## Background
We supply robot arms to builders of palletising and machine-tending cells, who bolt them into their own machines. They ask for a six-axis collaborative robot arm that handles full boxes and heavy castings beside people.

## Goals
- Carry 30 kg, its centre up to 100 mm in front of the tool face, at 1800 mm reach from the shoulder axis to the tool axis.
- Turn at 80°/s or more at base and shoulder, 100°/s at the elbow and 150°/s at the wrist.
- Turn ±140° at every axis, and ±300° at the tool.
- Repeat a position within 0.1 mm.
- Hold at least twice the worst static load when power fails.
- Have nothing outside that catches a sleeve or a pallet.
- Let a joint's electronics, brake or motor be changed with the arm standing in its cell.

## Constraints
- Mass: 154 kg, which the builders' lifting columns are rated for.
- IP54, 0 to 45 °C, mounted upright. ISO 10218-1 applies.
- Pedestal: M12 threads at 45° steps on a 290 mm circle.
- Tool face: ISO 9409-1-80-6-M8, with an 8-pin M8 socket giving 24 V, 1.5 A.
- Our cabinet supplies 60 V (40 A fuse, 4800 W peak), battery-backed 24 V and two CAN FD pairs through one cable. Its plug has a nose for an 82 x 35 mm port, 34 mm deep, and four M4 screws on 103 x 32 mm.
- 200 arms a year, at a making cost of 17,000 euros or less.
- We have turning, milling and assembly shops, and regular suppliers of mouldings, forgings, sheet metal, castings, extrusions, gears, grinding, plating, electronics and cable sets.

**Design reasoning**

**1. What 30 kg at full reach asks of each axis**

The upper arm is 836 mm between axes, the forearm 764 and the wrist's offset 200, together 1800 mm. The load's centre lies up to 247 mm from the J5 axis: 147 to the tool face and 100 beyond.

- J2, arm level and the wrist turned so that the load lies √(200² + 247²) = 318 mm beyond the J4 axis: 30 x 9.81 x 1.918 = 565 N m from the load and about 715 from the arm's estimated weight, so 1280 N m.
- J3, in the same pose: 30 x 9.81 x 1.082 = 318 N m and about 240 from the weight beyond it, so 560 N m.
- J4: 94 N m at that 318 mm, and 19 from the wrist: 113 N m.
- J1 lifts nothing, but its bearing takes J2's 1280 N m as a tilting moment, with more from the weight at its side, and it swings about 200 kg m².

**2. An elbow that folds past the arm, and a wrist of three like joints**

A vertical axis carries three parallel pitch axes and two more wrist axes, each square to the one before. In a forked elbow the forearm would meet the upper arm when folded. Here the forearm runs 254 mm beside it, which leaves 254 - 80 - 65 = 109 mm between the tubes, and the elbow turns ±160°.

A wrist whose three axes cross in one point, driven by shafts from the elbow, would put less weight at the tip. It needs bevel gears and several special housings, and its shafts take the cables' room. Three equal T-housings cost one pattern and are made 600 times a year. The cost limit decides for them.

**3. Three sizes of joint for six axes**

| Joint | Motor x ratio x assumed efficiency | Rated | Needed |
|---|---|---|---|
| J1, J2 | 9.6 x 185 x 0.85 | 1500 N m | 1280 (85%) |
| J3 | 5.3 x 160 x 0.76 | 640 N m | 560 (88%) |
| J4 to J6 | 1.8 x 100 x 0.75 | 135 N m | 113 (84%) |

J3 and the wrist use strain wave gears with crossed roller bearings: light, and without backlash. J3's size 45 gives half of what J2 needs, so J1 and J2 get hollow cycloidal reducers, whose angular-contact pair also takes the tilting moment. Each weighs 19.9 kg, and that costs us the mass target.

J2, J3 and J4 lifting full load at 90, 120 and 180°/s take 2.01 + 1.17 + 0.36 = 3.5 kW at their outputs, and about 4.4 kW with the reducers' losses. The motors' own losses bring that close to the supply's 4.8 kW peak, so the controller may have to slow such a lift. The 40 A fuse allows 2.4 kW for long, so such lifts must be short.

**4. Forty amperes through turning joints, with nothing outside**

A cable pack outside the arm is cheap and easy to change, but it catches. So every joint is a hollow stack: reducer, motor, brake, encoder and drive board round one bore. In J1 and J2 three 6.2 mm wires and a 4 mm signal sleeve form a bundle 16.8 mm across in a 30 mm bore, where they twist. Only J6 turns ±360°. It gets a small slip ring, which carries just 24 V, data and earth.

With a drive board in each joint, the harness runs from board to board instead of bringing three motor leads per axis from the cabinet. It parts at the base, at both ends of the upper arm and at the wrist. Folded loops let the arm's flanges stand 250 mm apart while plugged in.

**5. Grease on one side, brake and encoder on the other**

Lip seals sit outside and inside each rotor shaft, and a third closes the output (200 x 220 x 12 mm at J1 and J2). O-rings close reducer faces and lids. The rotor's rear bearing locates it; the front one floats on a wave spring, so heat can lengthen the shaft.

**6. Knowing where the tool is, and stopping it**

An encoder on the motor alone misses the reducer's twist. Two rings side by side read motor and output. At 19 bits, one step of the output is 2π / 524,288 x 1800 = 0.022 mm at full reach.

Spring-applied brakes sit on the motor side, where small ones do: 16 x 185 = 2960 N m at J2, 8 x 160 = 1280 at J3 and 3 x 100 = 300 at the wrist. A controller and a monitor on each board both work out speed and torque, and either can cut the drive.

**7. Castings that 200 arms can pay for**

Die-casting tools for housings this size don't pay at 200 a year. Housings, base, upper arm and forearm are sand-cast A356 with 6 to 10 mm walls, milled or turned where they mate. The upper arm is cast whole with its flanges, which saves bonding a tube into them.

Its tube is 160 mm with a 6 mm wall: 1280 N m / 107,700 mm³ = 12 MPa. Stiffness sets the size, as a 130 mm tube with the same wall would bend nearly twice as far.

**8. The two ends that others bolt to**

The foot has places at 45° on 290 mm; the connector box takes one, so seven M12 bolts remain. At J2's 2500 N m peak the most loaded one sees about 4 x 2500 / (7 x 0.29) = 4.9 kN, and slightly more because of the gap in the ring, far below an M12's preload of about 40 kN at class 8.8. The stainless tool flange has the standard pattern, and a collar behind it holds the M8 socket.

**Making**
- Sand-cast, machined, painted: base, housings, upper arm, forearm, J1's lid.
- Milled from 6061 and painted: the other lids.
- Turned, then milled or drilled: motor cases, rear plates, encoder carriers, wrist adapter, tool collar (all 6061), tool flange (303).
- Turned, with ground seats and seal tracks: output flanges and shafts (C45), rotor shafts (42CrMo4).
- Turned acetal: harness sleeves.
- Six-layer FR4, reflowed: drive boards.
- Laser-cut 5052: base cover, heat shoes.
- Bought: reducers, bearings, motors, brakes, encoders, seals, connectors, slip ring, tool module.

**Assembly and service**
1. Build each motor with its bearings and brake on the bench.
2. Screw each reducer into its housing and onto its output flange, then lower the motor in through the open lid.
3. Gauge and lay the shim under the output's code ring; fit the encoder carrier.
4. Thread the harness, clip its contacts into the plugs, fit board and lid.
5. Join shoulder to base from below and plug it in through the open foot. Then add upper arm, elbow with forearm, and wrist, plugging in each before it is bolted up.
6. For service, board, encoder, brake and motor leave through the lid: the motors' 185, 168 and 104 mm flanges pass openings of 198, 169 and 105 mm.

**Check against the brief**
- 30 kg, 100 mm ahead of the face: met for static torque, at most 88% of rating. Motion and the output bearings' tilting load to be tested.
- Reach: met, 1800 mm.
- Speeds: met by rating, 90, 120 and 180°/s. Full-load cycles to be tested.
- Travel: met, ±160° at the least and ±360° at the tool. Past about 104° from upright J2 brings the elbow below the foot, which needs free room beside the pedestal, and in J2's last few degrees the forearm would meet a pedestal as wide as the foot. There are no hard stops; limits in the cabinet keep the links apart, protect the harness, and keep forearm and wrist off the pedestal, which a bent elbow can bring them to even within ±140° at J2. As one fault could defeat a single limit, two channels must work out where the links are, one from the controllers' read heads and one from the monitors', and either must stop the arm. That isn't in the model yet, whose two channels compare only speed and torque. Both channels must be safety-rated, which is still to be shown. The builder enters the pedestal's size. How far the arm runs on in a stop is to be measured, and the limits set that much earlier.
- Repeatability 0.1 mm: to be tested.
- Holding: missed. The brakes' ratings cover it, 2.3 times at J2 and J3, 2.7 at J4, but the reducers' don't. Twice the load, 2560, 1120 and 226 N m, is above the joints' peak ratings of 2500, 1100 and 204 N m, so the reducers must have an overload rating that covers it, or be a larger, heavier size; their hold is to be tested.
- Nothing outside to catch: met along the arm; cables run inside and the lids' screws are sunk. The cabinet's cable and the foot bolts' heads stay outside at the foot, and a gripper's lead at the tool.
- Change on site: met with the arm propped, as a joint without its motor or brake holds nothing, but contacts must be unclipped from their plugs before an encoder, brake or motor comes out, as the wires run through the encoder carrier. J2 to J5 leave their links only after their motors.
- Mass 154 kg: missed, estimated at 171 kg, too much for the builders' columns. J1 lifts nothing, so it must get a lighter drive: J3's reducer, motor and brake weigh 26.8 - 10.2 = 16.6 kg less. A bearing for J1's tilting moment and the last of the 17 kg have to be worked out.
- IP54 and 0 to 45 °C: to be tested. Aluminium shoes lead the boards' heat to the barrels at J1 and J2.
- ISO 10218-1: to be tested; no safety level has been assessed. Each monitor has current amplifiers of its own, but the model doesn't give it its own shunts yet; the boards must get them, as a faulty shunt that both used would mislead both. Controller and monitor share code rings, and there is no separate torque sensor; the assessment must show whether the shared rings can stay.
- Pedestal, tool face, tool socket and the cabinet's plug: met. Seven M12 holes lie at 45° steps on 290 mm, and six M8 threads on 80 mm; the 8-way M8 socket is rated 24 V, 1.5 A; the 82 x 35 mm port is 37 mm deep as far as its insert's flange, for a 34 mm nose, with M4 threads on 103 x 32 mm.
- Cabinet supply: to be tested with three axes lifting at once.
- 200 a year at 17,000 euros: not costed; castings, bought parts and shop hours must be priced before release. Three joint sizes, one wrist housing and sand casting serve it.
- Two thin spots: the blind screw holes leave 1.65 mm of steel under the grease at J1 and 1.16 mm at J6, so their drilling depth must be held.

**Still open**
- The model that follows still has J1's heavy drive, its reducers' overload ratings aren't known, and its limits and monitors still lack the two-channel position check, the monitors' own shunts and a safety assessment.
- All three hold up its release, as each could bring the arm down or let it strike someone.

design.py (build123d, millimetres) builds the pieces and their assembly, and ends with product, the parts list, where each made piece names the folder of its shop programs. Its other words: bodies: what moves as one, the first standing still; joins: how the copies of a body hold; joints: a tree, each at 0 in the pose drawn; couples: gears, screws, belts and cables; cables: drawn only; order: each copy with the way it comes from, and how far; show: about six seconds of the product at work; stands: false if it is held, hung or bolted down; mounted: what a wall, door or bench holds; yearly: how many are made in a year; spec: the ratings, loads, sizes and flows of such a product; drives: what moves each axis; tools: tool points with their payload. Part 1 of 3:

FILE: design.py
"""Six-axis collaborative arm: 30 kg payload, 1800 mm reach, 154 kg, IP54."""
import math
from collections import defaultdict
from dataclasses import dataclass
from functools import cache
from typing import NamedTuple

from build123d import *


class Ring(NamedTuple):
    """Screws or pins of one size, evenly spaced on a circle."""
    count: int
    size: float
    circle: float
    start: float = 0
    length: float = 0

    @property
    def angles(self):
        return [self.start + 360 * k / self.count for k in range(self.count)]

    @property
    def at(self):
        return [polar(self.circle / 2, a) for a in self.angles]


class Holes(NamedTuple):
    """Like holes in one face, whose z points out of the metal. kind: drill, tap or ream; sink: a counterbore's diameter and depth; cone: a countersink's diameter;
    fine: a thread's pitch, if it isn't coarse; run_out: pitches of drilled hole under a blind thread; edge: the break at a mouth that a hand meets."""
    name: str
    kind: str
    face: Plane
    at: list
    d: float
    depth: float
    through: bool = True
    sink: tuple = ()
    cone: float = 0
    fine: float = 0
    run_out: float = 3
    edge: float = 0

    @property
    def mouth(self):
        return self.sink[0] if self.sink else self.d

    @property
    def pitch(self):
        return self.fine or PITCH.get(self.d, 0)


class Outline(NamedTuple):
    """A rounded rectangle from x0 to x1, with corner radii r0 and r1 at these ends: also a circle, an oblong or a D."""
    x0: float
    x1: float
    half: float
    r0: float
    r1: float

    def grown(self, by):
        return Outline(self.x0 - by, self.x1 + by, self.half + by, max(self.r0 + by, 0), max(self.r1 + by, 0))


def polar(radius, angle):
    return radius * math.cos(math.radians(angle)), radius * math.sin(math.radians(angle))


def circle(d):
    return Outline(-d / 2, d / 2, d / 2, d / 2, d / 2)


def top(z):
    return Plane((0, 0, z), (1, 0, 0), (0, 0, 1))


def bottom(z):
    return Plane((0, 0, z), (1, 0, 0), (0, 0, -1))


def radial(radius, angle, z):
    """A place on a round face, looking out."""
    return Plane((*polar(radius, angle), z), (0, 0, 1), (*polar(1, angle), 0))


def mirrored(points):
    """A pattern as the mating face sees it."""
    return [(x, -y) for x, y in points]


# ---- Standards and fits
PITCH = {3: 0.5, 4: 0.7, 5: 0.8, 6: 1, 8: 1.25, 10: 1.5}
TAP_DRILL = {3: 2.5, 4: 3.3, 5: 4.2, 6: 5, 8: 6.8, 10: 8.5}
CLEAR = {3: 3.4, 4: 4.5, 5: 5.5, 6: 6.6, 8: 9, 10: 11, 12: 13.5}
SINK = {3: 6.5, 4: 8, 5: 9.5, 6: 11, 8: 14, 10: 17.5}
HEAD = {3: 5.5, 4: 7, 5: 8.5, 6: 10, 8: 13, 10: 16}  # ISO 4762
KEY = {3: 2.5, 4: 3, 5: 4, 6: 5, 8: 6, 10: 8}
CONE_HEAD = 2.24  # ISO 10642, in diameters
DRILL_POINT = 140
SHORT_RUN_OUT = 1.6  # pitches past a screw's tip, and again under its thread, where a blind hole has little room
PILOT_PLAY, PLAY_GROWTH = 0.04, 0.0006  # off the spigot, and more for each mm of its diameter
# A strain wave set is centred by its own bearing, not by the housing: the circular spline's nose enters the outer ring, and the flexspline's boss the inner one.
# The gear's maker matches these two pilots to 0.015 of play at most, which with 0.005 of the bearing's run-out leaves 0.02 off centre. The wave generator floats on an Oldham coupling.
GEAR_PLAY = 0.01  # off a reducer's ground pilots
CENTRING_PLAY = 0.02  # off the pilots that centre a read head and an output's code ring, and under the tail bearing, which slides
TAP_FIT = 0.02  # on a rear plate's spigot, which centres the rotor; its screws draw it in
LINK_PLAY = 0.15  # off a spigot that enters a casting's milled bore; a dowel clocks it
BOND_GAP = 0.03  # off the shaft, for retaining compound
BEARING_FIT = 0.005  # on a ground journal, k5; the rotor's bearings have C3 clearance, of which 0.015 or more is left on average
TAIL_GAP = 0.02  # round the tail bearing, whose outer ring is bonded in: warm aluminium would let go of a pressed one
TRACK_RELIEF = 0.1  # off a seal's track that a bearing passes on its way to its journal
SEAL_FIT = 0.2  # a lip seal's rubber case over its bore
LEAD_IN = 0.5
EDGE = 0.4  # cut edges that a hand meets are broken so far
SEAM = 1  # between a housing and the link that it turns against
SPIGOT = 3

# ---- Links
UPPER_ARM = 836
FOREARM = 764
BASE_HEIGHT = 150

# ---- Pose: the base's turn about z, each link's lean from upright, J5's swing out of the arm's plane, and J6's turn
BASE_TURN = 12
UPPER_ARM_LEAN = 39.6
FOREARM_LEAN = -43.8
WRIST_LEAN = -4
TOOL_SWING = 2
TOOL_TURN = -60

# ---- Base
FOOT_D, FOOT_T = 320, 20
CONE_D, CONE_TOP = 284, 119
BASE_WALL = 10
FOOT_BOLTS = Ring(8, 12, 290, -90)  # the connector box takes the first place
FOOT_SPOT, FOOT_SEAT, FOOT_INSIDE = 25, 18, 250  # for an ISO 7089 washer, its height, and the room behind it
SPOT_BREAK = 85  # a spot face's rim is broken that many degrees to either side, as far as the foot is flat
NECK_GRIP, NECK_SCREW = 20, 30  # J1 is screwed on from inside the base, through that much of the neck
FOOT_DOWELS = Ring(2, 10, 290, 22.5, 12)
BOX_W, BOX_TOP, BOX_LIFT, BOX_FACE = 116, 70, 5, 162
# The cabinet's cable ends in a plug of the maker's own: its gasketed flange is screwed to the box's face, and the port guides its nose, 34 long, onto the insert.
PORT_W, PORT_H, PORT_Z, PORT_R = 82, 35, 39, 5.5
PORT_SCREWS = (103, 32)  # M4, for that plug
PORT_DEPTH, PORT_WINDOW = 42, (56, 26)
INSERT_SCREWS, INSERT_T, INSERT_BODY, INSERT_KEY, GASKET_T, GASKET_GAP = 70, 4, 20, 4, 1, 0.8
INSERT_PLUG = (34, 20, 25)  # on the insert's back, where J1's harness parts from the base
EARTH_AT, EARTH_Z, EARTH_SPOT, EARTH_SCREW, LUG_T, LUG_ARM, LUG_BARREL = polar(90, -75), 129.5, 20, (5, 10), 1, 7.4, 10  # under the neck
COVER_D, COVER_T, COVER_RECESS, COVER_OPENING = 250, 2, 7, 224
COVER_SCREWS = Ring(6, 4, 237, 0, 10)
MARK_D, MARK_DEPTH, MARK_LENGTH = 3, 1.2, 9  # the zero marks: a pair meets across each seam when its joint stands at zero
BASE_MARK, TURRET_MARK, BARREL_MARK = 180, 90, -90
BRANCH_MARK, FORE_MARK, COLLAR_MARK = BARREL_MARK, BARREL_MARK + 180, BARREL_MARK - TOOL_TURN

# ---- Upper arm and forearm
ARM_D, ARM_WALL, ARM_FLANGE_T, ARM_SPIGOT, ARM_SINK, ARM_FILLET = 160, 6, 26, 5, 13, 4
ARM_BORE, ARM_TAPER = 132, 30
ARM_HOLES = {10: (11, 17.5), 6: (7, 10.5)}  # a screw's hole and counterbore, whose seat is cut through that hole
ARM_DRAFT = 0.08  # the slope of the flanges' backs
FORE_OFFSET, FORE_BEND = 136, 76
FORE_FLANGE_D, FORE_FLANGE_T = 186, 12
FORE_NECK_D, FORE_ROOT_D, FORE_TIP_D = 142, 130, 122
FORE_WALL, FORE_RIM = 6, 26
ADAPTER_D, ADAPTER_T, ADAPTER_BORE, ADAPTER_SEAT = 100, 40, 64, 9  # the plug on J4's branch that the forearm's tip slides over
TIP_SCREW, TIP_ROWS, TIP_ANGLES, TIP_SUNK = (6, 25), (11, 29), (112.5, 157.5, 202.5, 247.5), 0.5  # they draw it against the tip's far side
FORE_VENT = 111

# ---- Tool end
COLLAR_T, COLLAR_ROUND = 24, 7
COLLAR_GRIP = 10.5  # the collar is screwed to J6 from the front, under the tool flange
TOOL_D, TOOL_T = 106, 14
TOOL_BOLTS, TOOL_PIN, TOOL_RECESS, TOOL_SPIGOT = Ring(6, 8, 80, 30), Ring(1, 8, 80, 0, 8), (50, 6), (99.97, 6)  # ISO 9409-1-80-6-M8, with its 50 H7 recess and 100 h8 spigot
TOOL_SCREWS = [polar(43, a) for a in (60, 120, 240, 300)]  # M6, which hold the flange on the collar
TOOL_PILOT, TOOL_DOWEL = 66, Ring(1, 5, 88, 195, 12)
TOOL_SOCKET_AT, TOOL_SOCKET_Z, TOOL_SOCKET_SINK = 157.5, -12, (19, 7)  # flush with the collar, with room for a socket spanner
TOOL_SOCKET_THREAD, TOOL_SOCKET_HEX = (10, 0.75, 9), 12  # an 8-way M8 panel socket's mounting thread, M10 x 0.75, and its length
TOOL_COILS = ((26, TOOL_SOCKET_Z, TOOL_SOCKET_AT), (19, -16, 80))  # the socket's lead and the slip ring's lie in a loop each: radius, z and first angle
TOOL_COIL_TURN, TOOL_PLUG = -300, (6, 8)  # from there to their plugs on the tool board
TOOL_BOARD_D, TOOL_BOARD_T = 60, 3
TOOL_BOARD_SCREWS = Ring(2, 3, 50, 90, 8)

# ---- Lids
LID_T, LID_ROUND = 8, 3
LID_LIP, LID_LIP_W, LID_PLAY, LID_POCKET, LID_LEAD_IN = 7, 4.5, 0.1, 4, 1
PRY_D, PRY_BITE, PRY_H, PRY_ANGLES = 12, 4, 1.5, (60, 240)  # notches under the rim, for a blade to lever the lid off its O-ring
CAP_HEIGHT, CAP_CREASE, CAP_WALL = 44, 45, 6  # J1's lid is bevelled from the crease down to LID_T at its front; its seam runs square to the barrel, not along the bevel
CORD, GLAND, GROOVE_W, GROOVE_Z = 2.5, 1.95, 3.3, -3.7  # the O-ring on a lid's lip is squeezed by 22% and fills 76% of its groove

# ---- Inside a joint
BOARD_T, BOARD_LIFT, CARRIER_T, BOARD_SCREW = 1.6, 3, 6, 10
HEAD_T, HEAD_SPAN, TRACK_GAP = 4.7, 170, 0.8  # the encoder has two read heads, the controller's and the monitor's
RING_SHIM, RING_SHIMS = 0.5, {20: 28, 25: 35, 35: 45}  # DIN 988, under the output's code ring: gauged, from 0.1 to 1, to bring its track level with the motor's
LIP_LEAD_IN = (0.6, 0.8)  # the cone that leads the tail seal onto its track: off the diameter, and its length
CLIP_T, CLIP_W, CLIP_GROOVE = 1.5, 2.3, (1.2, 1.6)  # the snap ring behind a rotor's rear bearing; its groove's cut off the diameter, and width
SHIM_T, BOSS_DEPTH = 0.2, 3  # the friction shim under a flexspline, and how far flexspline and circular spline enter their bearing
NOSE_GAP, NOSE_WALL = 1, 4  # the circular spline's nose passes the housing's ledge without touching it
OLDHAM_T, OLDHAM_RIM, OLDHAM_FLANGE, OLDHAM_FLOAT, OLDHAM_LUG = 4, 6, 2, 0.2, (8, 1.5)  # a wave generator's coupling
SHAFT_START, SLEEVE_COLLAR, SLEEVE_MOUTH, LINER_WALL, TAIL_SEAL_W = 6, 4, 5, 1, 4
GROMMET_WEB, GROMMET_LIP, TIE_W, TIE_T, TIE_HOLE, TIE_BACK = 3, 2, 2.5, 1, 3.2, 5
DOWEL_FLOAT = 0.5  # a carrier's first dowel places it; the second only clocks it, in a slot that points at the first and gives that much each way
SENSOR_NOTCH, THIN_LEAD = 8, 2.4
PAD_SQUEEZE = 0.5  # the thermal pad under a board's bridge
SHOE_X, SHOE_W, SHOE_T, SHOE_ANGLES = 75.5, 64, 12, (150, 210)  # they lead J1's and J2's heat from the carrier to the barrel
SHOE_HORN, SHOE_GAP, SHOE_PAD, SHOE_PAD_W = 3, 2, 3, 56  # a shoe is pushed out until its two horns meet the cast wall, which squeezes the pad by a third
SHOE_SCREWS, SHOE_SCREW, SHOE_TRAVEL = [(80.5, -12), (80.5, 12)], (3, 18), 2  # in slots that let it go that far each way
GREASE_Z, GREASE_PLUG = 104, (6, 6)  # two ports in a cycloidal reducer, each behind a plug in the barrel; a tube is screwed in to change the grease
SLIP_RING_H, SLIP_RING_SHAFT = 22, 6
SLIP_RING_COLLAR, SLIP_RING_GRIP, SLIP_RING_GROOVE = (14.6, 6), (11.5, 2), (11.6, 2.7)  # its drive collar and length, the O-ring on that, and the groove's floor and width


class Harness(NamedTuple):
    """The two bus wires, the earth wire and the sleeve of signal cores. grommet: the hole for theirs."""
    name: str
    bus: float
    pitch: float
    grommet: float
    signal: float = 4

    @property
    def wires(self):
        """Use and pin -> diameter, place in a row, and place in the square bundle that fills a bore."""
        uses, unit = (("bus", -1), ("bus", 0), ("bus", 1), ("signal", 0)), self.pitch / math.sqrt(20)
        return {use: (self.bus if use[0] == "bus" else self.signal, k * self.pitch / 2, (k * unit, v * unit)) for use, k, v in zip(uses, (-3, -1, 1, 3), (1, -3, 3, -1))}

    @property
    def half(self):
        """Of the row's width."""
        return 1.5 * self.pitch + self.bus / 2


THICK, THIN = Harness("Large", 6.2, 7.5, 22), Harness("Small", 4, 4.8, 15)


class Coupling(NamedTuple):
    """The plug and socket at which the harness parts with a link. It hangs in the link's bore, that far off the axis, by an ear with two screws."""
    harness: Harness
    offset: float
    screws: list


ARM_COUPLING, WRIST_COUPLING = Coupling(THICK, 52, [polar(71, a) for a in (-7, 7)]), Coupling(THIN, 20, [polar(40, a) for a in (-22.5, 22.5)])
COUPLING_ENDS, COUPLING_EAR, COUPLING_SCREW = (-25, 15), 3, (4, 10)
ARM_LOOP, WRIST_LOOP = (39, 75), (28, 45, 165)  # the service loops, folded into the links: from run to run, and how far in they turn
ARM_SAG = (110, -35)  # the upper arm's own harness is slack: from that far in, to that far off the axis


class Plug(NamedTuple):
    """A keyed socket on a board, with its plug. hole: what the board has for a power socket's pin."""
    pins: int
    pitch: float
    length: float
    width: float
    height: float
    hole: float = 0

    @property
    def pins_at(self):
        return [((k - (self.pins - 1) / 2) * self.pitch, 0) for k in range(self.pins)]


PLUGS = {
    "Large bus plug": Plug(3, 9, 27, 10, 20, 4.5), "Large motor plug": Plug(3, 7.5, 24, 9, 20, 3.4),
    "Small bus plug": Plug(3, 6, 18, 7, 14, 3), "Small motor plug": Plug(3, 4, 13, 5.5, 14, 1.8),
    "Signal plug": Plug(10, 2, 12, 8.3, 11.6), "Encoder plug": Plug(7, 1.25, 12, 4.5, 7), "Brake plug": Plug(2, 2, 6, 4.5, 8), "Sensor plug": Plug(2, 1.25, 4.3, 3.2, 7),
}


@dataclass(frozen=True, eq=False)
class Board:
    """A drive board and the encoder under it. sockets: use -> plug, x, y, angle of its row of pins."""
    name: str
    d: float
    bore: float
    posts: Ring
    head_d: float
    head_bore: float
    head_screws: Ring
    tracks: tuple  # outside of the output's ring, inside and outside of the motor's
    pad: tuple  # under the bridge: from x to x, and its width
    branch: Harness
    sockets: dict


LARGE_BOARD = Board("Large", 146, 44, Ring(4, 4, 132, 45, BOARD_SCREW), 104, 52, Ring(4, 3, 90, 45, 6), (70, 76, 96), (-61, -26, 68), THICK, {
    "bore bus": ("Large bus plug", -4, 46, 0), "bore signal": ("Signal plug", 18, 46, 0),
    "branch bus": ("Large bus plug", 39, -4, 90), "branch signal": ("Signal plug", 39, 18, 90),
    "motor": ("Large motor plug", -54, 0, 90), "brake": ("Brake plug", -16, -57, 0), "sensor": ("Sensor plug", 0, -57, 0), "encoder": ("Encoder plug", 16, -57, 0),
    "monitor encoder": ("Encoder plug", 10, 59, 0)})
SMALL_BOARD = Board("Small", 96, 24, Ring(4, 3, 82, 45, BOARD_SCREW), 68, 32, Ring(4, 3, 56, 45, 6), (42, 46, 62), (-40, -20, 42), THIN, {
    "bore bus": ("Small bus plug", -2.5, 30, 0), "bore signal": ("Signal plug", 14, 30, 0),
    "branch bus": ("Small bus plug", 26, -3, 90), "branch signal": ("Signal plug", 26, 13.5, 90),
    "motor": ("Small motor plug", -35, 0, 90), "brake": ("Brake plug", -8, -35, 0), "sensor": ("Sensor plug", 0, -35, 0), "encoder": ("Encoder plug", 10, -35, 0),
    "monitor encoder": ("Encoder plug", 8, 40, 0)})


@dataclass(eq=False)
class Drive:
    """One size of joint. z runs from the face of the link that its output is bolted to toward the lid."""
    name: str
    ratio: int
    rated: int
    peak: int
    speed: int
    # output flange, its seal, and the bolts from the reducer's output into it
    pilot: float
    flange: float
    flange_t: float
    flange_screws: Ring
    dowel: Ring
    seal_w: float
    land: float
    hub: float
    output_bolts: Ring
    # the housing's front bore and ledge, and the reducer in them
    bore: float
    ledge_bore: float
    z_ledge: float
    ledge_t: float
    case_screws: Ring
    z_motor: float
    gear_spigot: float
    cup: float  # the flexspline, or the cycloidal reducer's carrier
    cord: float
    gear_rings: tuple  # bores of the O-rings in the reducer's faces toward the ledge and toward the motor
    # output shaft and rotor shaft
    tube: float
    tube_bore: float
    shaft_bore: float
    front_bearing: tuple
    rear_bearing: tuple
    tail_bearing: tuple
    preload: tuple  # the wave spring's fitted and free height, and its force
    shaft_seal_w: float
    tail_seal: float
    # frameless motor and its case
    stator: float
    stack: float
    coil: float
    rotor: tuple
    case: float
    case_flange: float
    case_flange_t: float
    motor_screws: Ring
    plate: float
    plate_t: float
    plate_screws: Ring
    window: float  # between the rear plate's four legs
    lead: float
    lead_way: float
    # brake, encoder, board, and the harness in the bore
    brake: float
    brake_t: float
    brake_screws: Ring
    carrier: float
    board: Board
    harness: Harness
    # strain wave gears only
    cup_screws: Ring = None
    wave_screws: Ring = None

    def __post_init__(self):
        self.strain_wave = bool(self.cup_screws)
        self.z_out = self.flange_t + 1
        self.z_back = self.z_ledge + self.ledge_t
        self.z_hub = self.z_ledge - BOSS_DEPTH if self.strain_wave else self.z_out + 8
        self.z_cup = self.z_hub + SHIM_T
        self.z_seal = self.z_motor + SPIGOT + 1
        self.z_spring = self.z_seal + self.shaft_seal_w + 2
        self.z_front = self.z_spring + self.preload[0]
        self.z_room = self.z_front + self.front_bearing[2]
        self.z_stack = self.z_room + 2 + self.coil
        self.z_leads = self.z_stack + self.stack
        self.z_rear = self.z_leads + self.coil + 2
        self.z_end = self.z_rear + SPIGOT
        self.z_plate = self.z_end + self.plate_t
        self.z_brake = self.z_plate - 1.5
        self.z_bearing = self.z_brake - self.rear_bearing[2]
        self.z_disc = self.z_brake + 2 * CLIP_T
        self.z_ring = self.z_brake + self.brake_t + 1
        self.z_tail = self.z_ring + 5
        self.z_shim = self.z_tail + 1
        self.z_track = self.z_tail + 5
        self.z_support = self.z_track + TRACK_GAP
        self.z_tip = self.z_support + self.tail_bearing[2]
        self.z_carrier = self.z_support + HEAD_T
        self.z_deck = self.z_carrier + CARRIER_T
        self.z_board = self.z_deck + BOARD_LIFT
        self.z_nose = self.z_motor - 3 if self.strain_wave else self.z_motor - 24
        self.journal = self.tube - 1
        self.sleeve_seat = self.journal - 2
        self.track = self.front_bearing[0] - TRACK_RELIEF
        self.journals = (self.front_bearing[0] + BEARING_FIT, self.rear_bearing[0] + BEARING_FIT)
        self.clip = self.rear_bearing[0] - CLIP_GROOVE[0]
        self.brake_seat = self.rear_bearing[0] - 1
        self.brake_flats = self.brake_seat - 3
        self.ring_seat = self.brake_flats - 0.5
        self.nose = self.front_bearing[0] - 9
        self.nose_flats = self.nose - 4
        self.notch = 3 * PLUGS[self.board.sockets["motor"][0]].pitch + 1.5
        self.boss_t = self.cup_screws.size + 3.5 if self.strain_wave else 0
        self.legs = max(self.plate - 20, self.brake + 2)  # inside them
        self.carrier_screws, self.carrier_dowels = (Ring(count, 3, (self.plate + self.legs) / 2, start, length) for count, start, length in ((4, 35, 10), (2, 55, 2 * CARRIER_T)))
        self.way = (self.carrier + self.board.branch.bus) / 2 + 0.1  # where the branch's wires are tied to the carrier's edge
        self.tie_at = [(self.carrier / 2 - TIE_BACK, side * (self.board.branch.half + TIE_T / 2)) for side in (-1, 1)]


LARGE = Drive(
    "Large", ratio=185, rated=1500, peak=2500, speed=90,
    pilot=156, flange=200, flange_t=18, flange_screws=Ring(12, 10, 178, 0, 25), dowel=Ring(1, 8, 178, 15, 24), seal_w=12, land=148, hub=64, output_bolts=Ring(12, 10, 122, 15, 110),
    bore=220, ledge_bore=186, z_ledge=50, ledge_t=26, case_screws=Ring(12, 8, 203, 15, 35), z_motor=126, gear_spigot=160, cup=150, cord=1.5, gear_rings=(189, 162),
    tube=38, tube_bore=32, shaft_bore=43, front_bearing=(65, 85, 10), rear_bearing=(55, 72, 9), tail_bearing=(35, 44, 5), preload=(3, 6.5, 230), shaft_seal_w=8, tail_seal=47,
    stator=142, stack=45, coil=12, rotor=(72, 92), case=160, case_flange=185, case_flange_t=12, motor_screws=Ring(8, 6, 173, 22.5, 25),
    plate=160, plate_t=12, plate_screws=Ring(4, 4, 151, 18, 20), window=68, lead=5, lead_way=89.5,
    brake=122, brake_t=35, brake_screws=Ring(3, 5, 110, 90, 45), carrier=172, board=LARGE_BOARD, harness=THICK)
MEDIUM = Drive(
    "Medium", ratio=160, rated=640, peak=1100, speed=120,
    pilot=108, flange=150, flange_t=14, flange_screws=Ring(12, 8, 130, 0, 20), dowel=Ring(1, 6, 130, 15, 20), seal_w=12, land=108, hub=72, output_bolts=Ring(12, 8, 92, 15, 35),
    bore=170, ledge_bore=135, z_ledge=41, ledge_t=27, case_screws=Ring(12, 6, 154, 15, 60), z_motor=92, gear_spigot=124, cup=114, cord=1.5, gear_rings=(140, 140),
    tube=29, tube_bore=22, shaft_bore=33, front_bearing=(50, 65, 7), rear_bearing=(45, 58, 7), tail_bearing=(25, 32, 4), preload=(2.5, 5, 175), shaft_seal_w=7, tail_seal=37,
    stator=115, stack=40, coil=9, rotor=(56, 72), case=132, case_flange=168, case_flange_t=9, motor_screws=Ring(6, 6, 156, 30, 20),
    plate=143, plate_t=10, plate_screws=Ring(4, 4, 123.5, 18, 20), window=58, lead=4, lead_way=82,
    brake=104, brake_t=25, brake_screws=Ring(3, 4, 94, 90, 35), carrier=149, board=LARGE_BOARD, harness=THIN,
    cup_screws=Ring(10, 8, 56, 0, 25), wave_screws=Ring(4, 4, 41.5, 45, 20))
SMALL = Drive(
    "Small", ratio=100, rated=135, peak=204, speed=180,
    pilot=72, flange=100, flange_t=10, flange_screws=Ring(8, 5, 86, 0, 16), dowel=Ring(1, 4, 86, 22.5, 14), seal_w=9, land=70, hub=42, output_bolts=Ring(8, 5, 54, 22.5, 20),
    bore=115, ledge_bore=85, z_ledge=29, ledge_t=21, case_screws=Ring(12, 4, 96, 15, 40), z_motor=63, gear_spigot=72, cup=63, cord=1, gear_rings=(87, 87),
    tube=23, tube_bore=17, shaft_bore=25, front_bearing=(40, 52, 7), rear_bearing=(35, 47, 7), tail_bearing=(20, 27, 4), preload=(2.5, 4, 140), shaft_seal_w=5, tail_seal=28,
    stator=76, stack=24, coil=6, rotor=(38, 52), case=88, case_flange=104, case_flange_t=7, motor_screws=Ring(6, 4, 96.5, 30, 16),
    plate=88, plate_t=9, plate_screws=Ring(4, 3, 82, 18, 16), window=36, lead=3, lead_way=55,
    brake=70, brake_t=18, brake_screws=Ring(3, 3, 62, 90, 25), carrier=99, board=SMALL_BOARD, harness=THIN,
    cup_screws=Ring(10, 5, 32.5, 0, 16), wave_screws=Ring(4, 3, 32.5, 45, 16))


@dataclass(frozen=True, eq=False)
class Housing:
    """A T-housing: its barrel runs along z, its branch along x. rear: the outline at the lid; grease: the angle of its first grease port."""
    name: str
    drive: Drive
    d: float
    length: float
    wall: float
    branch_z: float
    branch_face: float
    pilot: float
    branch_rim: float
    screws: Ring
    dowel: Ring
    rear: Outline
    rim: float
    lid_screw: float
    lid_at: list
    mark: float = BARREL_MARK
    grease: float = None
    vents: tuple = ()

    @property
    def ports(self):
        """The plugged holes in its skin."""
        return [*self.vents, *([] if self.grease is None else (radial(self.d / 2, self.grease + a, GREASE_Z) for a in (0, 90)))]

    @property
    def branch_d(self):
        return self.d - 2

    @property
    def branch(self):
        return Plane((self.branch_face, 0, self.branch_z), (0, 0, 1), (1, 0, 0))

    @property
    def mouth(self):
        """The face that the lid lies on."""
        return top(self.length - LID_T)

    @property
    def opening(self):
        return self.rear.grown(-self.rim)

    @property
    def pry_at(self):
        """The middles of the lid's two notches, on opposite corners."""
        o, (a, c) = self.rear, PRY_ANGLES
        out = PRY_D / 2 - PRY_BITE
        (x1, y1), (x0, y0) = polar(o.r1 + out, a), polar(o.r0 + out, c)
        return [(o.x1 - o.r1 + x1, o.half - o.r1 + y1), (o.x0 + o.r0 + x0, o.r0 - o.half + y0)]


LARGE_D, ELBOW_D, WRIST_D = 238, 190, 126
BULGE, BULGE_Z, BULGE_SLOPE = 36, 46, 22
SQUARE_END, SQUARE_ROUND = 148, 35
BLEND = 6
PORT_PLUG, VENT_PLUG = (10, 10), (8, 8)
TURRET = Housing("Turret", LARGE, LARGE_D, 344, 8, 147, 182, LARGE.pilot, 22, LARGE.flange_screws, LARGE.dowel, circle(LARGE_D), 20, 4, Ring(4, 4, 216).at,
                 mark=TURRET_MARK, grease=180)
SHOULDER = Housing("Shoulder", LARGE, LARGE_D, 390, 8, 158, 156, 176, 22, Ring(12, 10, 200, 15, 30), Ring(1, 8, 200, 0, 20),
                   Outline(-LARGE_D / 2, SQUARE_END, LARGE_D / 2, LARGE_D / 2, SQUARE_ROUND), 20, 4, [(-108, 0), (0, 108), (0, -108), (130, 101), (130, -101)],
                   grease=90, vents=(Plane((85, -LARGE_D / 2, 166), (1, 0, 0), (0, -1, 0)),))
ELBOW = Housing("Elbow", MEDIUM, ELBOW_D, 290, 7, 118, 128, 152, 22, Ring(12, 6, 174, 15, 25), Ring(1, 6, 174, 0, 20), circle(ELBOW_D), 10.5, 3, Ring(4, 3, 178, 45).at)
WRIST = Housing("Wrist", SMALL, WRIST_D, 222, 6, 109, 91, SMALL.pilot, 12, SMALL.flange_screws, SMALL.dowel,
                Outline(-WRIST_D / 2 - BULGE, WRIST_D / 2, WRIST_D / 2, WRIST_D / 2, WRIST_D / 2), 10.5, 3, [(57, 0), (-BULGE - 57, 0), (-BULGE / 2, 57), (-BULGE / 2, -57)])
MOUTH_T = 12  # depth of the rim under a lid
ARM_LENGTH = UPPER_ARM - SHOULDER.branch_face - ELBOW.branch_face
ARM_ENDS = ((SHOULDER, top(0)), (ELBOW, bottom(ARM_LENGTH)))  # each housing's branch face, in the upper arm
NECK_SCREWS = LARGE.flange_screws._replace(length=NECK_SCREW)
ADAPTER_SCREWS = WRIST.screws._replace(length=20)
FORE_TIP = Plane((FOREARM - WRIST.branch_face, 0, -FORE_OFFSET), (0, 0, -1), (1, 0, 0))
PORT_FACE = Plane((0, -BOX_FACE, PORT_Z), (1, 0, 0), (0, -1, 0))


# ---- Features
def slip_fit(bore):
    return round(bore - PILOT_PLAY - PLAY_GROWTH * bore, 2)


def half_section(corners):
    """The half section of a round piece: (diameter, z), with a third number for a chamfer, or a negative one for a radius."""
    with BuildSketch(Plane.XZ) as section:
        Polygon(*[(d / 2, z) for d, z, *_ in corners], align=None)
        for d, z, *edge in corners:
            if edge:
                corner = section.vertices().sort_by_distance((d / 2, z, 0))[0]
                chamfer(corner, edge[0]) if edge[0] > 0 else fillet(corner, -edge[0])
    return section.sketch


def ring_section(bore, d, z0, z1, edge=0.3):
    return [(bore, z0, edge), (d, z0, edge), (d, z1, edge), (bore, z1, edge)]


def square_section(bore, d, z0, z1):
    return [(bore, z0), (d, z0), (d, z1), (bore, z1)]


def outline(o, plane=Plane.XY):
    with BuildSketch(plane) as shape:
        if o.r0 == o.r1 == o.half == (o.x1 - o.x0) / 2:
            Circle(o.half)
        else:
            with BuildLine():
                left, right = o.x0 + o.r0, o.x1 - o.r1
                Line((left, -o.half), (right, -o.half))
                if o.r1 == o.half:
                    CenterArc((right, 0), o.r1, -90, 180)
                else:
                    CenterArc((right, o.r1 - o.half), o.r1, -90, 90)
                    Line((o.x1, o.r1 - o.half), (o.x1, o.half - o.r1))
                    CenterArc((right, o.half - o.r1), o.r1, 0, 90)
                Line((right, o.half), (left, o.half))
                CenterArc((left, 0), o.r0, 90, 180)
            make_face()
    return shape.sketch


def with_flats(d, across, z):
    with BuildSketch(top(z)) as shape:
        Circle(d / 2)
        Rectangle(across, d + 2, mode=Mode.INTERSECT)
    return shape.sketch


def drilled_depth(h):
    """How far the full diameter of the drill goes."""
    if h.through:
        return h.depth + 0.5
    return h.depth + {"tap": h.run_out * h.pitch, "ream": 0.6, "drill": 0}[h.kind]


def drill_size(h):
    return {"tap": h.d - h.fine if h.fine else TAP_DRILL.get(h.d), "ream": h.d - 0.2, "drill": h.d}[h.kind]


def hole_shape(h):
    """What drill, tap, reamer and counterbore take away; threads are plain, at their major diameter."""
    if h.sink:
        steps = [(h.sink[0], 1), (h.sink[0], -h.sink[1]), (h.d, -h.sink[1])]
    elif h.cone:
        steps = [(h.cone + 2, 1), (h.d, (h.d - h.cone) / 2)]
    else:
        steps = [(h.d + 2.6, 1), (h.d, -0.3)] if h.kind == "ream" else [(h.d, 1)]
    if h.edge:
        steps[:1] = [(h.mouth + 2 * (h.edge + 1), 1), (h.mouth, -h.edge)]
    end, core = drilled_depth(h), drill_size(h)
    if h.through:
        steps += [(h.d, -end), (0, -end)]
    else:
        steps += [(h.d, -h.depth), (core, -h.depth), (core, -end), (0, -end - core / 2 / math.tan(math.radians(DRILL_POINT / 2)))]
    return Solid.revolve(half_section([(0, 1), *steps]).face(), 360, Axis.Z)


def drill(*patterns):
    for h in patterns:
        shape = hole_shape(h)
        with Locations(h.face), Locations(*h.at):
            add(shape, mode=Mode.SUBTRACT)


def turned(corners, *patterns):
    with BuildPart() as piece:
        revolve(half_section(corners), Axis.Z)
        drill(*patterns)
    return piece.part


def sunk(size):
    """The counterbore that hides a socket head."""
    return SINK[size], size + 0.5


def tapped(name, face, ring, through=0, passes=0):
    """Threads for a ring of screws: through that much metal, or blind and two pitches deeper than screws that first pass so far."""
    return Holes(name, "tap", face, ring.at, ring.size, through or math.ceil(ring.length - passes + 2 * PITCH[ring.size]), bool(through))


def passing(name, face, ring, depth, sink=()):
    return Holes(name, "drill", face, ring.at, CLEAR[ring.size], depth, True, sink)


def dowelled(face, ring, flip=False):
    """The blind half of a dowel's seat."""
    return Holes("dowel", "ream", face, mirrored(ring.at) if flip else ring.at, ring.size, ring.length / 2, False)


def mark_at(d, angle):
    return polar(d / 2 + MARK_D / 2 - MARK_DEPTH, angle)


def zero_mark(face, d, angle):
    """Cuts it into the rim of a round face."""
    with Locations(face), Locations(mark_at(d, angle)):
        add(rod(MARK_D, Plane.XY, -MARK_LENGTH, 0), mode=Mode.SUBTRACT)


def face_on(piece, plane):
    """The largest face of a piece that lies in that plane."""
    return max((f for f in piece.faces().filter_by(plane) if abs(plane.to_local_coords(f.center()).Z) < 0.01), key=lambda f: f.area)


def break_rim(piece, plane):
    chamfer(face_on(piece, plane).outer_wire().edges(), EDGE)


def coupling_seat(face, c):
    size, length = COUPLING_SCREW
    return Holes("coupling screws", "tap", face, c.screws, size, length - COUPLING_EAR + 2, False)


def flange_seat(j, face):
    """The holes of a link that a joint's output flange is bolted to from the joint's side."""
    return [tapped("output flange screws", face, j.flange_screws, 0, j.flange_t - sunk(j.flange_screws.size)[1]), dowelled(face, j.dowel)]


# ---- Base
@cache
def base_skin():
    """Cone, connector box and foot as they are cast, running on past the machined faces."""
    lean, flare = math.tan(math.radians(1.2)), (CONE_D - LARGE_D) / (CONE_TOP - FOOT_T)
    neck, z1 = LARGE_D + 0.6, BASE_HEIGHT + 3
    with BuildPart() as skin:
        revolve(half_section([(0, 5), (neck + flare * (CONE_TOP - 5), 5), (neck, CONE_TOP), (neck - 2 * lean * (z1 - CONE_TOP), z1), (0, z1)]), Axis.Z)
        with BuildSketch(Plane.XZ.offset(BOX_FACE + 5)) as box:
            Polygon((-BOX_W / 2 - lean * BOX_TOP, -3), (BOX_W / 2 + lean * BOX_TOP, -3), (BOX_W / 2, BOX_TOP), (-BOX_W / 2, BOX_TOP), align=None)
            fillet(box.vertices().group_by(Axis.Y)[-1], 8)
        extrude(amount=-BOX_FACE / 2)
        fillet([e for e in skin.edges() if e.geom_type != GeomType.LINE and e.center().Z > 10 and -CONE_D / 2 < e.center().Y < -100], BLEND)
        revolve(half_section([(0, -3), (FOOT_D + 0.4 + 6 * lean, -3), (FOOT_D + 0.4 - 2 * lean * FOOT_T, FOOT_T, -2), (CONE_D + 0.6, FOOT_T, -3),
                              (CONE_D - 10 * flare - 1, FOOT_T + 10), (0, FOOT_T + 10)]), Axis.Z)
    return skin.part


def base_room(stock=0):
    """The cored room, up to the bore that pilots J1."""
    under, inside = BASE_HEIGHT - TURRET.branch_rim, LARGE_D - 2 * BASE_WALL
    return [(0, -10), (COVER_OPENING, -10), (COVER_OPENING, FOOT_T + 2, -3), (FOOT_INSIDE, FOOT_T + 4, -4), (FOOT_INSIDE - 10, BOX_TOP), (inside, under - 8, -5), (inside - 16, under - 1),
            (LARGE.pilot - 2 * stock, under), (LARGE.pilot - 2 * stock, BASE_HEIGHT + 10), (0, BASE_HEIGHT + 10)]


def base_holes():
    w, h = PORT_SCREWS
    return {
        "top": [passing("J1's screws", top(BASE_HEIGHT), NECK_SCREWS, NECK_GRIP), dowelled(top(BASE_HEIGHT), LARGE.dowel),
                Holes("foot bolts", "drill", top(FOOT_SEAT), FOOT_BOLTS.at[1:], CLEAR[FOOT_BOLTS.size], FOOT_T, edge=EDGE)],
        "bottom": [tapped("cover screws", bottom(COVER_RECESS), COVER_SCREWS, passes=COVER_T),
                   Holes("pedestal dowels", "ream", bottom(0), FOOT_DOWELS.at, FOOT_DOWELS.size, FOOT_DOWELS.length, False),
                   Holes("foot bolts", "drill", bottom(0), mirrored(FOOT_BOLTS.at[1:]), CLEAR[FOOT_BOLTS.size], FOOT_T, edge=EDGE)],
        "port": [Holes("cable plug screws", "tap", PORT_FACE, [(x * w / 2, y * h / 2) for x in (-1, 1) for y in (-1, 1)], 4, 10, False)],
        "insert": [Holes("insert screws", "tap", PORT_FACE.offset(-PORT_DEPTH), [(-INSERT_SCREWS / 2, 0), (INSERT_SCREWS / 2, 0)], 4, 8, False)],
        "earth": [Holes("earth screw", "tap", bottom(EARTH_Z), mirrored([EARTH_AT]), EARTH_SCREW[0], EARTH_SCREW[1] + 1, False)],
    }


def port_boss():
    """Metal left standing inside the base, behind the connector."""
    with BuildPart() as boss:
        with BuildSketch(PORT_FACE.offset(-20)):
            with Locations((0, -12)):
                RectangleRounded(PORT_W + 16, PORT_H + 40, 6)
        extrude(amount=-(PORT_DEPTH - 6))
    return boss.part


def make_base():
    room, boss = turned(base_room()), port_boss()
    spot_break = Solid.revolve(half_section([(FOOT_SPOT - 1, -EDGE - 0.5), (FOOT_SPOT + 2 * EDGE + 1, 0.5), (FOOT_SPOT - 1, 0.5)]).face(), 2 * SPOT_BREAK, Axis.Z)
    with BuildPart() as base:
        add(base_skin())
        for face in (bottom(0), top(BASE_HEIGHT), PORT_FACE):
            split(bisect_by=face, keep=Keep.BOTTOM)
        break_rim(base, top(BASE_HEIGHT))
        add(room - boss, mode=Mode.SUBTRACT)
        revolve(half_section([(0, 0), (COVER_D + 1, 0), (COVER_D + 1, COVER_RECESS), (0, COVER_RECESS)]), Axis.Z, mode=Mode.SUBTRACT)
        revolve(half_section([(FOOT_D + 1, 0), (FOOT_D + 40, 0), (FOOT_D + 40, BOX_LIFT), (FOOT_D + 1, BOX_LIFT)]), Axis.Z, mode=Mode.SUBTRACT)
        revolve(half_section([(FOOT_D - EDGE, 0), (FOOT_D - EDGE + 4, 0), (FOOT_D - EDGE + 4, 2)]), Axis.Z, mode=Mode.SUBTRACT)  # breaks the foot's rim
        add([lead_in(top(BASE_HEIGHT), LARGE.pilot), lead_in(bottom(0), COVER_D + 1, EDGE)], mode=Mode.SUBTRACT)
        with BuildSketch(PORT_FACE):
            RectangleRounded(PORT_W, PORT_H, PORT_R)
        extrude(amount=-PORT_DEPTH, mode=Mode.SUBTRACT)
        chamfer(face_on(base, PORT_FACE).edges(), EDGE)
        with BuildSketch(PORT_FACE):
            RectangleRounded(*PORT_WINDOW, 8.5)
        extrude(amount=-PORT_DEPTH - 20, mode=Mode.SUBTRACT)
        with BuildSketch(top(FOOT_SEAT)):
            with Locations(*FOOT_BOLTS.at[1:]):
                Circle(FOOT_SPOT / 2)
        extrude(amount=CONE_TOP, mode=Mode.SUBTRACT)
        with Locations(*(Pos(*at, FOOT_T) * Rot(0, 0, a - SPOT_BREAK) for at, a in zip(FOOT_BOLTS.at[1:], FOOT_BOLTS.angles[1:]))):
            add(spot_break, mode=Mode.SUBTRACT)
        with BuildSketch(top(EARTH_Z)):
            with Locations(EARTH_AT):
                Circle(EARTH_SPOT / 2)
        extrude(amount=-5, mode=Mode.SUBTRACT)
        with BuildSketch(top(BASE_HEIGHT - NECK_GRIP)):
            with Locations(*NECK_SCREWS.at):
                Circle(SINK[NECK_SCREWS.size] / 2)
        extrude(amount=-5, mode=Mode.SUBTRACT)
        zero_mark(top(BASE_HEIGHT), LARGE_D, BASE_MARK)
        drill(*(h for holes in base_holes().values() for h in holes))
    return base.part


def lead_in(face, d, size=LEAD_IN):
    """The chamfer at the mouth of a bore."""
    return face * Solid.make_cone(d / 2 - 0.2, d / 2 + size + 0.2, size + 0.4, top(-size - 0.2))


def make_base_cover():
    with BuildPart() as cover:
        with BuildSketch():
            Circle(COVER_D / 2)
            with Locations(*COVER_SCREWS.at):
                Circle(CLEAR[COVER_SCREWS.size] / 2, mode=Mode.SUBTRACT)
        extrude(amount=COVER_T)
    return cover.part


# ---- Housings and lids
def rod(d, plane, z0, z1):
    return Solid.make_cylinder(d / 2, z1 - z0, plane.offset(z0))


def square_end(h, inset, z0, z1):
    """The shoulder's rear, squared off toward the arm; its end face has draft to both sides."""
    half, end = h.d / 2 - inset, SQUARE_END - inset
    with BuildPart() as box:
        with BuildSketch(top(z0)) as shape:
            Polygon((0, -half), (end - 0.6, -half), (end + 1.8, 0), (end - 0.6, half), (0, half), align=None)
            fillet([v for v in shape.vertices() if v.X > 1 and abs(v.Y) > 1], SQUARE_ROUND - inset)
        extrude(amount=z1 - z0)
    return box.part


def bulge(h, inset, z, slope, z1):
    """The wrist's oblong rear from z to z1, with its sloping shoulder."""
    with BuildPart() as rear:
        extrude(outline(h.rear.grown(-inset), top(z)), z1 - z, (0, 0, 1))
        extrude(outline(h.rear.grown(-inset), top(z)), slope, (0, 0, -1), taper=math.degrees(math.atan((BULGE + 4) / slope)))
        if not inset:
            fillet(rear.edges().filter_by_position(Axis.Z, z, z), BLEND)
    return rear.part


@cache
def housing_body(h):
    """Barrel, branch and rear as they are cast, running on past the three machined faces."""
    z1 = h.length + 30
    with BuildPart() as body:
        add(rod(h.d, Plane.XY.rotated((0, 0, 180)), -10, z1))
        if h is WRIST:
            add(bulge(h, 0, BULGE_Z, BULGE_SLOPE, z1))
        add(rod(h.branch_d, h.branch, -h.branch_face, 10))
        crotch = [e for e in body.edges() if e.geom_type not in (GeomType.LINE, GeomType.CIRCLE) and e.center().X > 0]
        fillet(crotch, BLEND)
        if h is SHOULDER:
            add(square_end(h, 0, h.branch_z, z1))
    return body.part


def housing_room(h, stock=0):
    """The cored room, with that much stock on the faces that are machined."""
    j, inside, z1 = h.drive, h.d - 2 * h.wall, h.length + 40
    seat = j.case_flange + 2
    front = [(0, -20), (j.bore - 2 * stock, -20), (j.bore - 2 * stock, j.z_ledge - stock, *[-stock] * bool(stock)), (j.ledge_bore - 2 * stock, j.z_ledge - stock)]
    if j.strain_wave:
        front += [(j.ledge_bore - 2 * stock, j.z_back + stock), (seat, j.z_back + stock), (seat, j.z_back + 3), (inside, j.z_back + 7)]
    else:
        front += [(j.ledge_bore - 2 * stock, j.z_back - stock / 3), (inside - 12, j.z_back + 4), (inside, j.z_back + 10)]
    z0 = front[-1][1]
    under, branch_inside = -h.branch_rim, h.branch_d - 2 * h.wall - 1
    side = [(0, -h.branch_face), (branch_inside, -h.branch_face), (branch_inside, under - 6), (branch_inside - 10, under - 1),
            (h.pilot - 2 * stock, under), (h.pilot - 2 * stock, 20), (0, 20)]
    branch = h.branch * turned(side) - rod(h.d + 1, Plane.XY, -20, z0 + 1)
    opening = h.opening.grown(-stock)
    with BuildPart() as mouth:
        extrude(outline(h.rear.grown(10), h.mouth.offset(-MOUTH_T - h.rim)), 100, h.mouth.z_dir)
        extrude(outline(opening, h.mouth.offset(-MOUTH_T - h.rim)), 100, h.mouth.z_dir, mode=Mode.SUBTRACT)
        loft([outline(opening, h.mouth.offset(stock - MOUTH_T)), outline(h.rear, h.mouth.offset(-MOUTH_T - h.rim))], ruled=True, mode=Mode.SUBTRACT)
    rear = bulge(h, h.wall, z0 + 1, 4.5, z1) if h is WRIST else square_end(h, h.wall, h.branch_z, z1) if h is SHOULDER else None
    with BuildPart() as room:
        revolve(half_section([*front, (inside, z1), (0, z1)]), Axis.Z)
        if rear:
            add(rear)
        add(branch)
        add(mouth.part, mode=Mode.SUBTRACT)
    return room.part


def housing_holes(h):
    j = h.drive
    front = passing("reducer screws", bottom(j.z_ledge), j.case_screws, j.ledge_t) if j.strain_wave else tapped("reducer screws", bottom(j.z_ledge), j.case_screws, passes=CYCLOID_FLANGE_T)
    branch = [tapped("link screws", h.branch, h.screws, 0 if h is ELBOW else h.branch_rim + 1, ARM_FLANGE_T - ARM_SINK), dowelled(h.branch, h.dowel)]
    return {"front": [front], "branch": branch, "mouth": [Holes("lid screws", "tap", h.mouth, h.lid_at, h.lid_screw, 2 * h.lid_screw + 1, False)],
            "ports": [Holes("plug", "tap", port, [(0, 0)], PORT_PLUG[0], h.wall + 1, edge=EDGE) for port in h.ports]}


def housing(h):
    body, room, j = housing_body(h), housing_room(h), h.drive
    with BuildPart() as piece:
        add(body)
        split(bisect_by=top(SEAM), keep=Keep.TOP)
        chamfer(piece.edges().sort_by(Axis.Z)[0], SEAM)
        for face in (h.branch, h.mouth):
            split(bisect_by=face, keep=Keep.BOTTOM)
            break_rim(piece, face)
        add(room, mode=Mode.SUBTRACT)
        chamfer(piece.faces().sort_by(Axis.Z)[-1].inner_wires()[0].edges(), LID_LEAD_IN)
        add([lead_in(bottom(SEAM), j.bore, 1), lead_in(bottom(j.z_ledge), j.ledge_bore), lead_in(h.branch, h.pilot)], mode=Mode.SUBTRACT)
        zero_mark(bottom(SEAM), h.d, -h.mark)
        if h.pilot == h.drive.pilot:  # this branch carries a joint's output
            zero_mark(h.branch, h.branch_d, BRANCH_MARK)
        drill(*(p for holes in housing_holes(h).values() for p in holes))
    return piece.part


def lid_holes(h):
    return Holes("screws", "drill", top(LID_T), h.lid_at, CLEAR[h.lid_screw], LID_T, True, sunk(h.lid_screw), edge=EDGE)


def lid_lip(h):
    return h.opening.grown(-LID_PLAY)


def lid_groove(h):
    with BuildPart() as groove:
        extrude(outline(h.opening, top(GROOVE_Z)), GROOVE_W / 2, both=True)
        extrude(outline(h.opening.grown(-GLAND), top(GROOVE_Z)), GROOVE_W / 2, both=True, mode=Mode.SUBTRACT)
    return groove.part


def pry_notches(h):
    with Locations(*h.pry_at):
        add(rod(PRY_D, Plane.XY, 0, PRY_H), mode=Mode.SUBTRACT)


def lid(h):
    groove = lid_groove(h)
    with BuildPart() as piece:
        extrude(outline(h.rear), LID_T, (0, 0, 1))
        fillet(piece.edges().group_by(Axis.Z)[-1], LID_ROUND)
        break_rim(piece, Plane.XY)
        extrude(outline(lid_lip(h)), LID_LIP, (0, 0, -1))
        chamfer(piece.edges().group_by(Axis.Z)[0], LEAD_IN)
        add(groove, mode=Mode.SUBTRACT)
        extrude(outline(lid_lip(h).grown(-LID_LIP_W), top(-LID_LIP)), LID_LIP + LID_POCKET, (0, 0, 1), mode=Mode.SUBTRACT)
        pry_notches(h)
        drill(lid_holes(h))
    return piece.part


def cap_body(inset, z0):
    """J1's bevelled lid from z0 up, that far inside its skin; its side has draft."""
    r, height, draft = TURRET.d / 2 - inset, CAP_HEIGHT - inset, math.tan(math.radians(2 if inset else 1.1))
    bevel = math.atan2(CAP_HEIGHT - LID_T, CAP_CREASE + TURRET.d / 2)
    with BuildPart() as cap:
        with Locations(Pos(0, 0, z0) * Rot(0, 0, 180)):
            Cone(r - z0 * draft, r - height * draft, height - z0, align=(Align.CENTER, Align.CENTER, Align.MIN))
        split(bisect_by=Plane((CAP_CREASE, 0, height), z_dir=(-math.sin(bevel), 0, math.cos(bevel))), keep=Keep.BOTTOM)
        fillet([e for e in cap.edges() if e.bounding_box().min.Z > z0 + 0.1 and e.geom_type != GeomType.LINE], LID_ROUND)
    return cap.part

def cap_room():
    """The hollow under that lid, inside the rim that carries its screws."""
    rim = TURRET.rim + LID_PLAY + LID_LIP_W
    with BuildPart() as room:
        add(cap_body(CAP_WALL, -12))
        revolve(half_section([(TURRET.d - 2 * rim + 1, -14), (TURRET.d, -14), (TURRET.d, CAP_HEIGHT), (TURRET.d - 2 * rim - 2.5, CAP_HEIGHT)]), Axis.Z, mode=Mode.SUBTRACT)
    return room.part


def cap_holes():
    return Holes("screws", "drill", top(CAP_HEIGHT), TURRET.lid_at, CLEAR[TURRET.lid_screw], CAP_HEIGHT, True, (SINK[TURRET.lid_screw], CAP_HEIGHT - LID_T + sunk(TURRET.lid_screw)[1]))


def cap_mouths():
    """The breaks at those counterbores, each square to the lid's top."""
    size, slope = TURRET.lid_screw, (CAP_HEIGHT - LID_T) / (CAP_CREASE + TURRET.d / 2)
    places = [Plane((x, y, CAP_HEIGHT - slope * max(CAP_CREASE - x, 0)), z_dir=(-slope if x < CAP_CREASE else 0, 0, 1)) for x, y in TURRET.lid_at]
    return [Holes("mouth", "drill", at, [(0, 0)], CLEAR[size], 3, False, cone=SINK[size] + 2 * EDGE) for at in places]


def make_turret_lid():
    body, room, groove, lip = cap_body(0, -LID_LIP), cap_room(), lid_groove(TURRET), 2 * lid_lip(TURRET).half
    with BuildPart() as cap:
        add(body)
        add(room, mode=Mode.SUBTRACT)
        revolve(half_section([(lip - 2 * LEAD_IN, -LID_LIP), (lip, LEAD_IN - LID_LIP), (lip, 0), (TURRET.d + 10, 0), (TURRET.d + 10, -LID_LIP)]), Axis.Z, mode=Mode.SUBTRACT)
        break_rim(cap, Plane.XY)
        add(groove, mode=Mode.SUBTRACT)
        pry_notches(TURRET)
        drill(cap_holes(), *cap_mouths())
    return cap.part


# ---- Upper arm: one casting along z, from the shoulder's branch to the elbow's
def arm_section(ends):
    """Joins the half sections of its two ends, each given from its own face inward."""
    root, head = ends
    return [*root, *((d, ARM_LENGTH - z, *edge) for d, z, *edge in head[::-1])]


def arm_flange(h, stock=0):
    """The spigot and the face that meet a housing's branch."""
    spigot, end = h.pilot - LINK_PLAY + 2 * stock, -ARM_SPIGOT - stock
    return [(spigot, end, *[1] * (not stock)), (spigot, -stock, *[-2.5] * bool(stock)), (h.branch_d, -stock, *[0.5] * (not stock))]


def arm_skin(stock=0):
    """As it is cast, with that much stock on faces and spigots."""
    return turned(arm_section([[(0, -ARM_SPIGOT - stock), *arm_flange(h, stock), (h.branch_d, ARM_FLANGE_T, -1.2),
                                (ARM_D, ARM_FLANGE_T + (h.branch_d - ARM_D) / 2 * ARM_DRAFT, -ARM_FILLET)] for h, _ in ARM_ENDS]))


def arm_room():
    end = [(0, -50), (ARM_BORE, -50), (ARM_BORE, ARM_SINK), (ARM_D - 2 * ARM_WALL, ARM_SINK + ARM_TAPER)]
    return turned(arm_section([end, end]))


def arm_holes(h, face):
    """One end's: the screws', which are counterbored from behind the flange, the dowel's and the coupling's."""
    behind, (d, sink) = ARM_FLANGE_T + 2 * ARM_FILLET, ARM_HOLES[h.screws.size]
    return [Holes("screws", "drill", face.offset(behind), h.screws.at, d, behind, True, (sink, behind - ARM_SINK)),
            Holes("dowel", "ream", face.reverse(), h.dowel.at, h.dowel.size, h.dowel.length / 2 + 1, False), coupling_seat(face.offset(-ARM_SPIGOT).reverse(), ARM_COUPLING)]


def arm_mouths(h, face):
    """The breaks at one end's counterbores, each square to the flange's sloping back."""
    (d, sink), z = ARM_HOLES[h.screws.size], ARM_FLANGE_T + (h.branch_d - h.screws.circle) / 2 * ARM_DRAFT
    places = [Plane(face.from_local_coords((x, y, z)), z_dir=face.z_dir + (face.from_local_coords((x, y, 0)) - face.origin).normalized() * ARM_DRAFT) for x, y in h.screws.at]
    return [Holes("mouth", "drill", at, [(0, 0)], d, 4, False, cone=sink + 2 * EDGE) for at in places]


def make_upper_arm():
    skin, room = arm_skin(), arm_room()
    with BuildPart() as arm:
        add(skin)
        add(room, mode=Mode.SUBTRACT)
        drill(*(p for end in ARM_ENDS for p in arm_holes(*end) + arm_mouths(*end)))
    return arm.part


# ---- Forearm: its flange lies on z = 0, its tube runs along x
def forearm_run(inset, flange, tip):
    """The bend and the tube, that far inside the skin, between two half sections: the flange's about z, and the tip's about the tube."""
    neck, root = FORE_NECK_D - 2 * inset, FORE_ROOT_D - 2 * inset
    start, sections = FORE_BEND - FORE_OFFSET, []
    for k in range(7):
        x, z = polar(FORE_BEND, 180 + 15 * k)
        along = polar(1, 270 + 15 * k)
        ease = (1 - math.cos(math.radians(30 * k))) / 2
        sections.append(Face(Wire.make_circle((neck + (root - neck) * ease) / 2, Plane((FORE_BEND + x, 0, start + z), (along[1], 0, -along[0]), (along[0], 0, along[1])))))
    collar = turned([(0, start), (neck, start), *flange]).rotate(Axis.Z, 180)
    tube = FORE_TIP * turned([(0, FORE_BEND - FORE_TIP.origin.X), (root, FORE_BEND - FORE_TIP.origin.X), *tip]).rotate(Axis.Z, 180)
    with BuildPart() as run:
        loft(sections)
        add([collar, tube])
    return run.part


def forearm_skin(stock=0):
    return forearm_run(0, [(FORE_NECK_D, -FORE_FLANGE_T - 1, -17), (FORE_FLANGE_D, -FORE_FLANGE_T, -3), (FORE_FLANGE_D, stock), (0, stock)],
                       [(FORE_TIP_D, 0), *[(FORE_TIP_D, stock)] * bool(stock), (0, stock)])


def forearm_room(stock=0):
    """The cored room, with that much stock in the two bores."""
    pilot, socket = MEDIUM.pilot - 2 * stock, ADAPTER_D - 2 * stock
    return forearm_run(FORE_WALL, [(FORE_NECK_D - 2 * FORE_WALL, -FORE_RIM - 12), (MEDIUM.pilot, -FORE_RIM), *[(pilot, -FORE_RIM)] * bool(stock), (pilot, 20), (0, 20)],
                       [(FORE_TIP_D - 2 * FORE_WALL, -ADAPTER_T - 20), (ADAPTER_D, -ADAPTER_T), *[(socket, stock - ADAPTER_T)] * bool(stock), (socket, 20), (0, 20)])


def tip_places(d, way):
    """Where the screws that hold the wrist pass that diameter: way is 1 on the adapter, -1 in the forearm's tip."""
    return [radial(d / 2, a, way * z) for a in TIP_ANGLES for z in TIP_ROWS]


def forearm_holes():
    size, wall = TIP_SCREW[0], (FORE_TIP_D - ADAPTER_D) / 2
    return {"flange": flange_seat(MEDIUM, top(0)),
            "tip": [Holes("wrist screws", "drill", Plane(Location(FORE_TIP) * Location(at)), [(0, 0)], CLEAR[size], wall, cone=CONE_HEAD * size + 2 * TIP_SUNK) for at in tip_places(FORE_TIP_D, -1)],
            "vent": [Holes("plug", "tap", FORE_PORT, [(0, 0)], VENT_PLUG[0], FORE_WALL + 1)]}


FORE_PORT = Plane((FORE_VENT, 0, -FORE_OFFSET - FORE_ROOT_D / 2), (1, 0, 0), (0, 0, -1))


def make_forearm():
    skin, room = forearm_skin(), forearm_room()
    with BuildPart() as forearm:
        add(skin)
        for face in (top(0), FORE_TIP):
            break_rim(forearm, face)
        add(room, mode=Mode.SUBTRACT)
        add([lead_in(top(0), MEDIUM.pilot), lead_in(FORE_TIP, ADAPTER_D, 1)], mode=Mode.SUBTRACT)
        zero_mark(top(0), FORE_FLANGE_D, FORE_MARK)
        drill(*(h for holes in forearm_holes().values() for h in holes))
    return forearm.part


def adapter_section():
    spigot, d = WRIST.pilot - LINK_PLAY, slip_fit(ADAPTER_D)
    return [(ADAPTER_BORE, -SPIGOT, LEAD_IN), (spigot, -SPIGOT, LEAD_IN), (spigot, 0), (d, 0, 0.3), (d, ADAPTER_T, 1), (ADAPTER_BORE, ADAPTER_T, 1)]


def adapter_holes():
    return {"back": [passing("screws", top(ADAPTER_T), ADAPTER_SCREWS, ADAPTER_T, (SINK[ADAPTER_SCREWS.size], ADAPTER_T - ADAPTER_SEAT)), coupling_seat(top(ADAPTER_T), WRIST_COUPLING)],
            "spigot": [dowelled(bottom(0), WRIST.dowel, flip=True)],
            "side": [Holes("forearm screws", "tap", at, [(0, 0)], TIP_SCREW[0], (ADAPTER_D - ADAPTER_BORE) / 2) for at in tip_places(ADAPTER_D, 1)]}


def make_wrist_adapter():
    return turned(adapter_section(), *(h for holes in adapter_holes().values() for h in holes))


# ---- Tool end, in the frame of J6's output
def collar_section():
    return [(SMALL.pilot, 0, LEAD_IN), (WRIST_D, 0, 1), (WRIST_D, -COLLAR_T, -COLLAR_ROUND), (TOOL_PILOT, -COLLAR_T, LEAD_IN), (TOOL_PILOT, -SPIGOT - 1), (SMALL.pilot, -SPIGOT - 1)]


TOOL_PORT = radial(WRIST_D / 2, TOOL_SOCKET_AT, TOOL_SOCKET_Z)


def collar_holes():
    front = bottom(-COLLAR_T)
    return [dowelled(top(0), SMALL.dowel), passing("J6's screws", front, SMALL.flange_screws, COLLAR_T, (SINK[SMALL.flange_screws.size], COLLAR_T - COLLAR_GRIP)),
            Holes("tool flange screws", "tap", front, TOOL_SCREWS, 6, 14.5, False), dowelled(front, TOOL_DOWEL, flip=True)]


def collar_port():
    size, pitch, _ = TOOL_SOCKET_THREAD
    return Holes("tool socket", "tap", TOOL_PORT, [(0, 0)], size, (WRIST_D - TOOL_PILOT) / 2 + 1, True, TOOL_SOCKET_SINK, fine=pitch)


def tool_flange_section():
    back, face, (recess, depth), (spigot, length) = -COLLAR_T, -COLLAR_T - TOOL_T, TOOL_RECESS, TOOL_SPIGOT
    return [(0, back + SPIGOT), (slip_fit(TOOL_PILOT), back + SPIGOT, LEAD_IN), (slip_fit(TOOL_PILOT), back), (TOOL_D, back, 0.5), (TOOL_D, face + length, 1),
            (spigot, face + length), (spigot, face, LEAD_IN), (recess, face, LEAD_IN), (recess, face + depth), (0, face + depth)]


def tool_flange_holes():
    face = bottom(-COLLAR_T - TOOL_T)
    return [Holes("tool bolts", "tap", face, TOOL_BOLTS.at, TOOL_BOLTS.size, TOOL_T, edge=EDGE), Holes("tool pin", "ream", face, TOOL_PIN.at, TOOL_PIN.size, TOOL_PIN.length, False),
            Holes("screws", "drill", face, TOOL_SCREWS, CLEAR[6], TOOL_T, True, sunk(6), edge=EDGE),
            tapped("board screws", top(SPIGOT - COLLAR_T), TOOL_BOARD_SCREWS, passes=TOOL_BOARD_T), dowelled(top(-COLLAR_T), TOOL_DOWEL)]


CYCLOID_FLANGE_T = 20
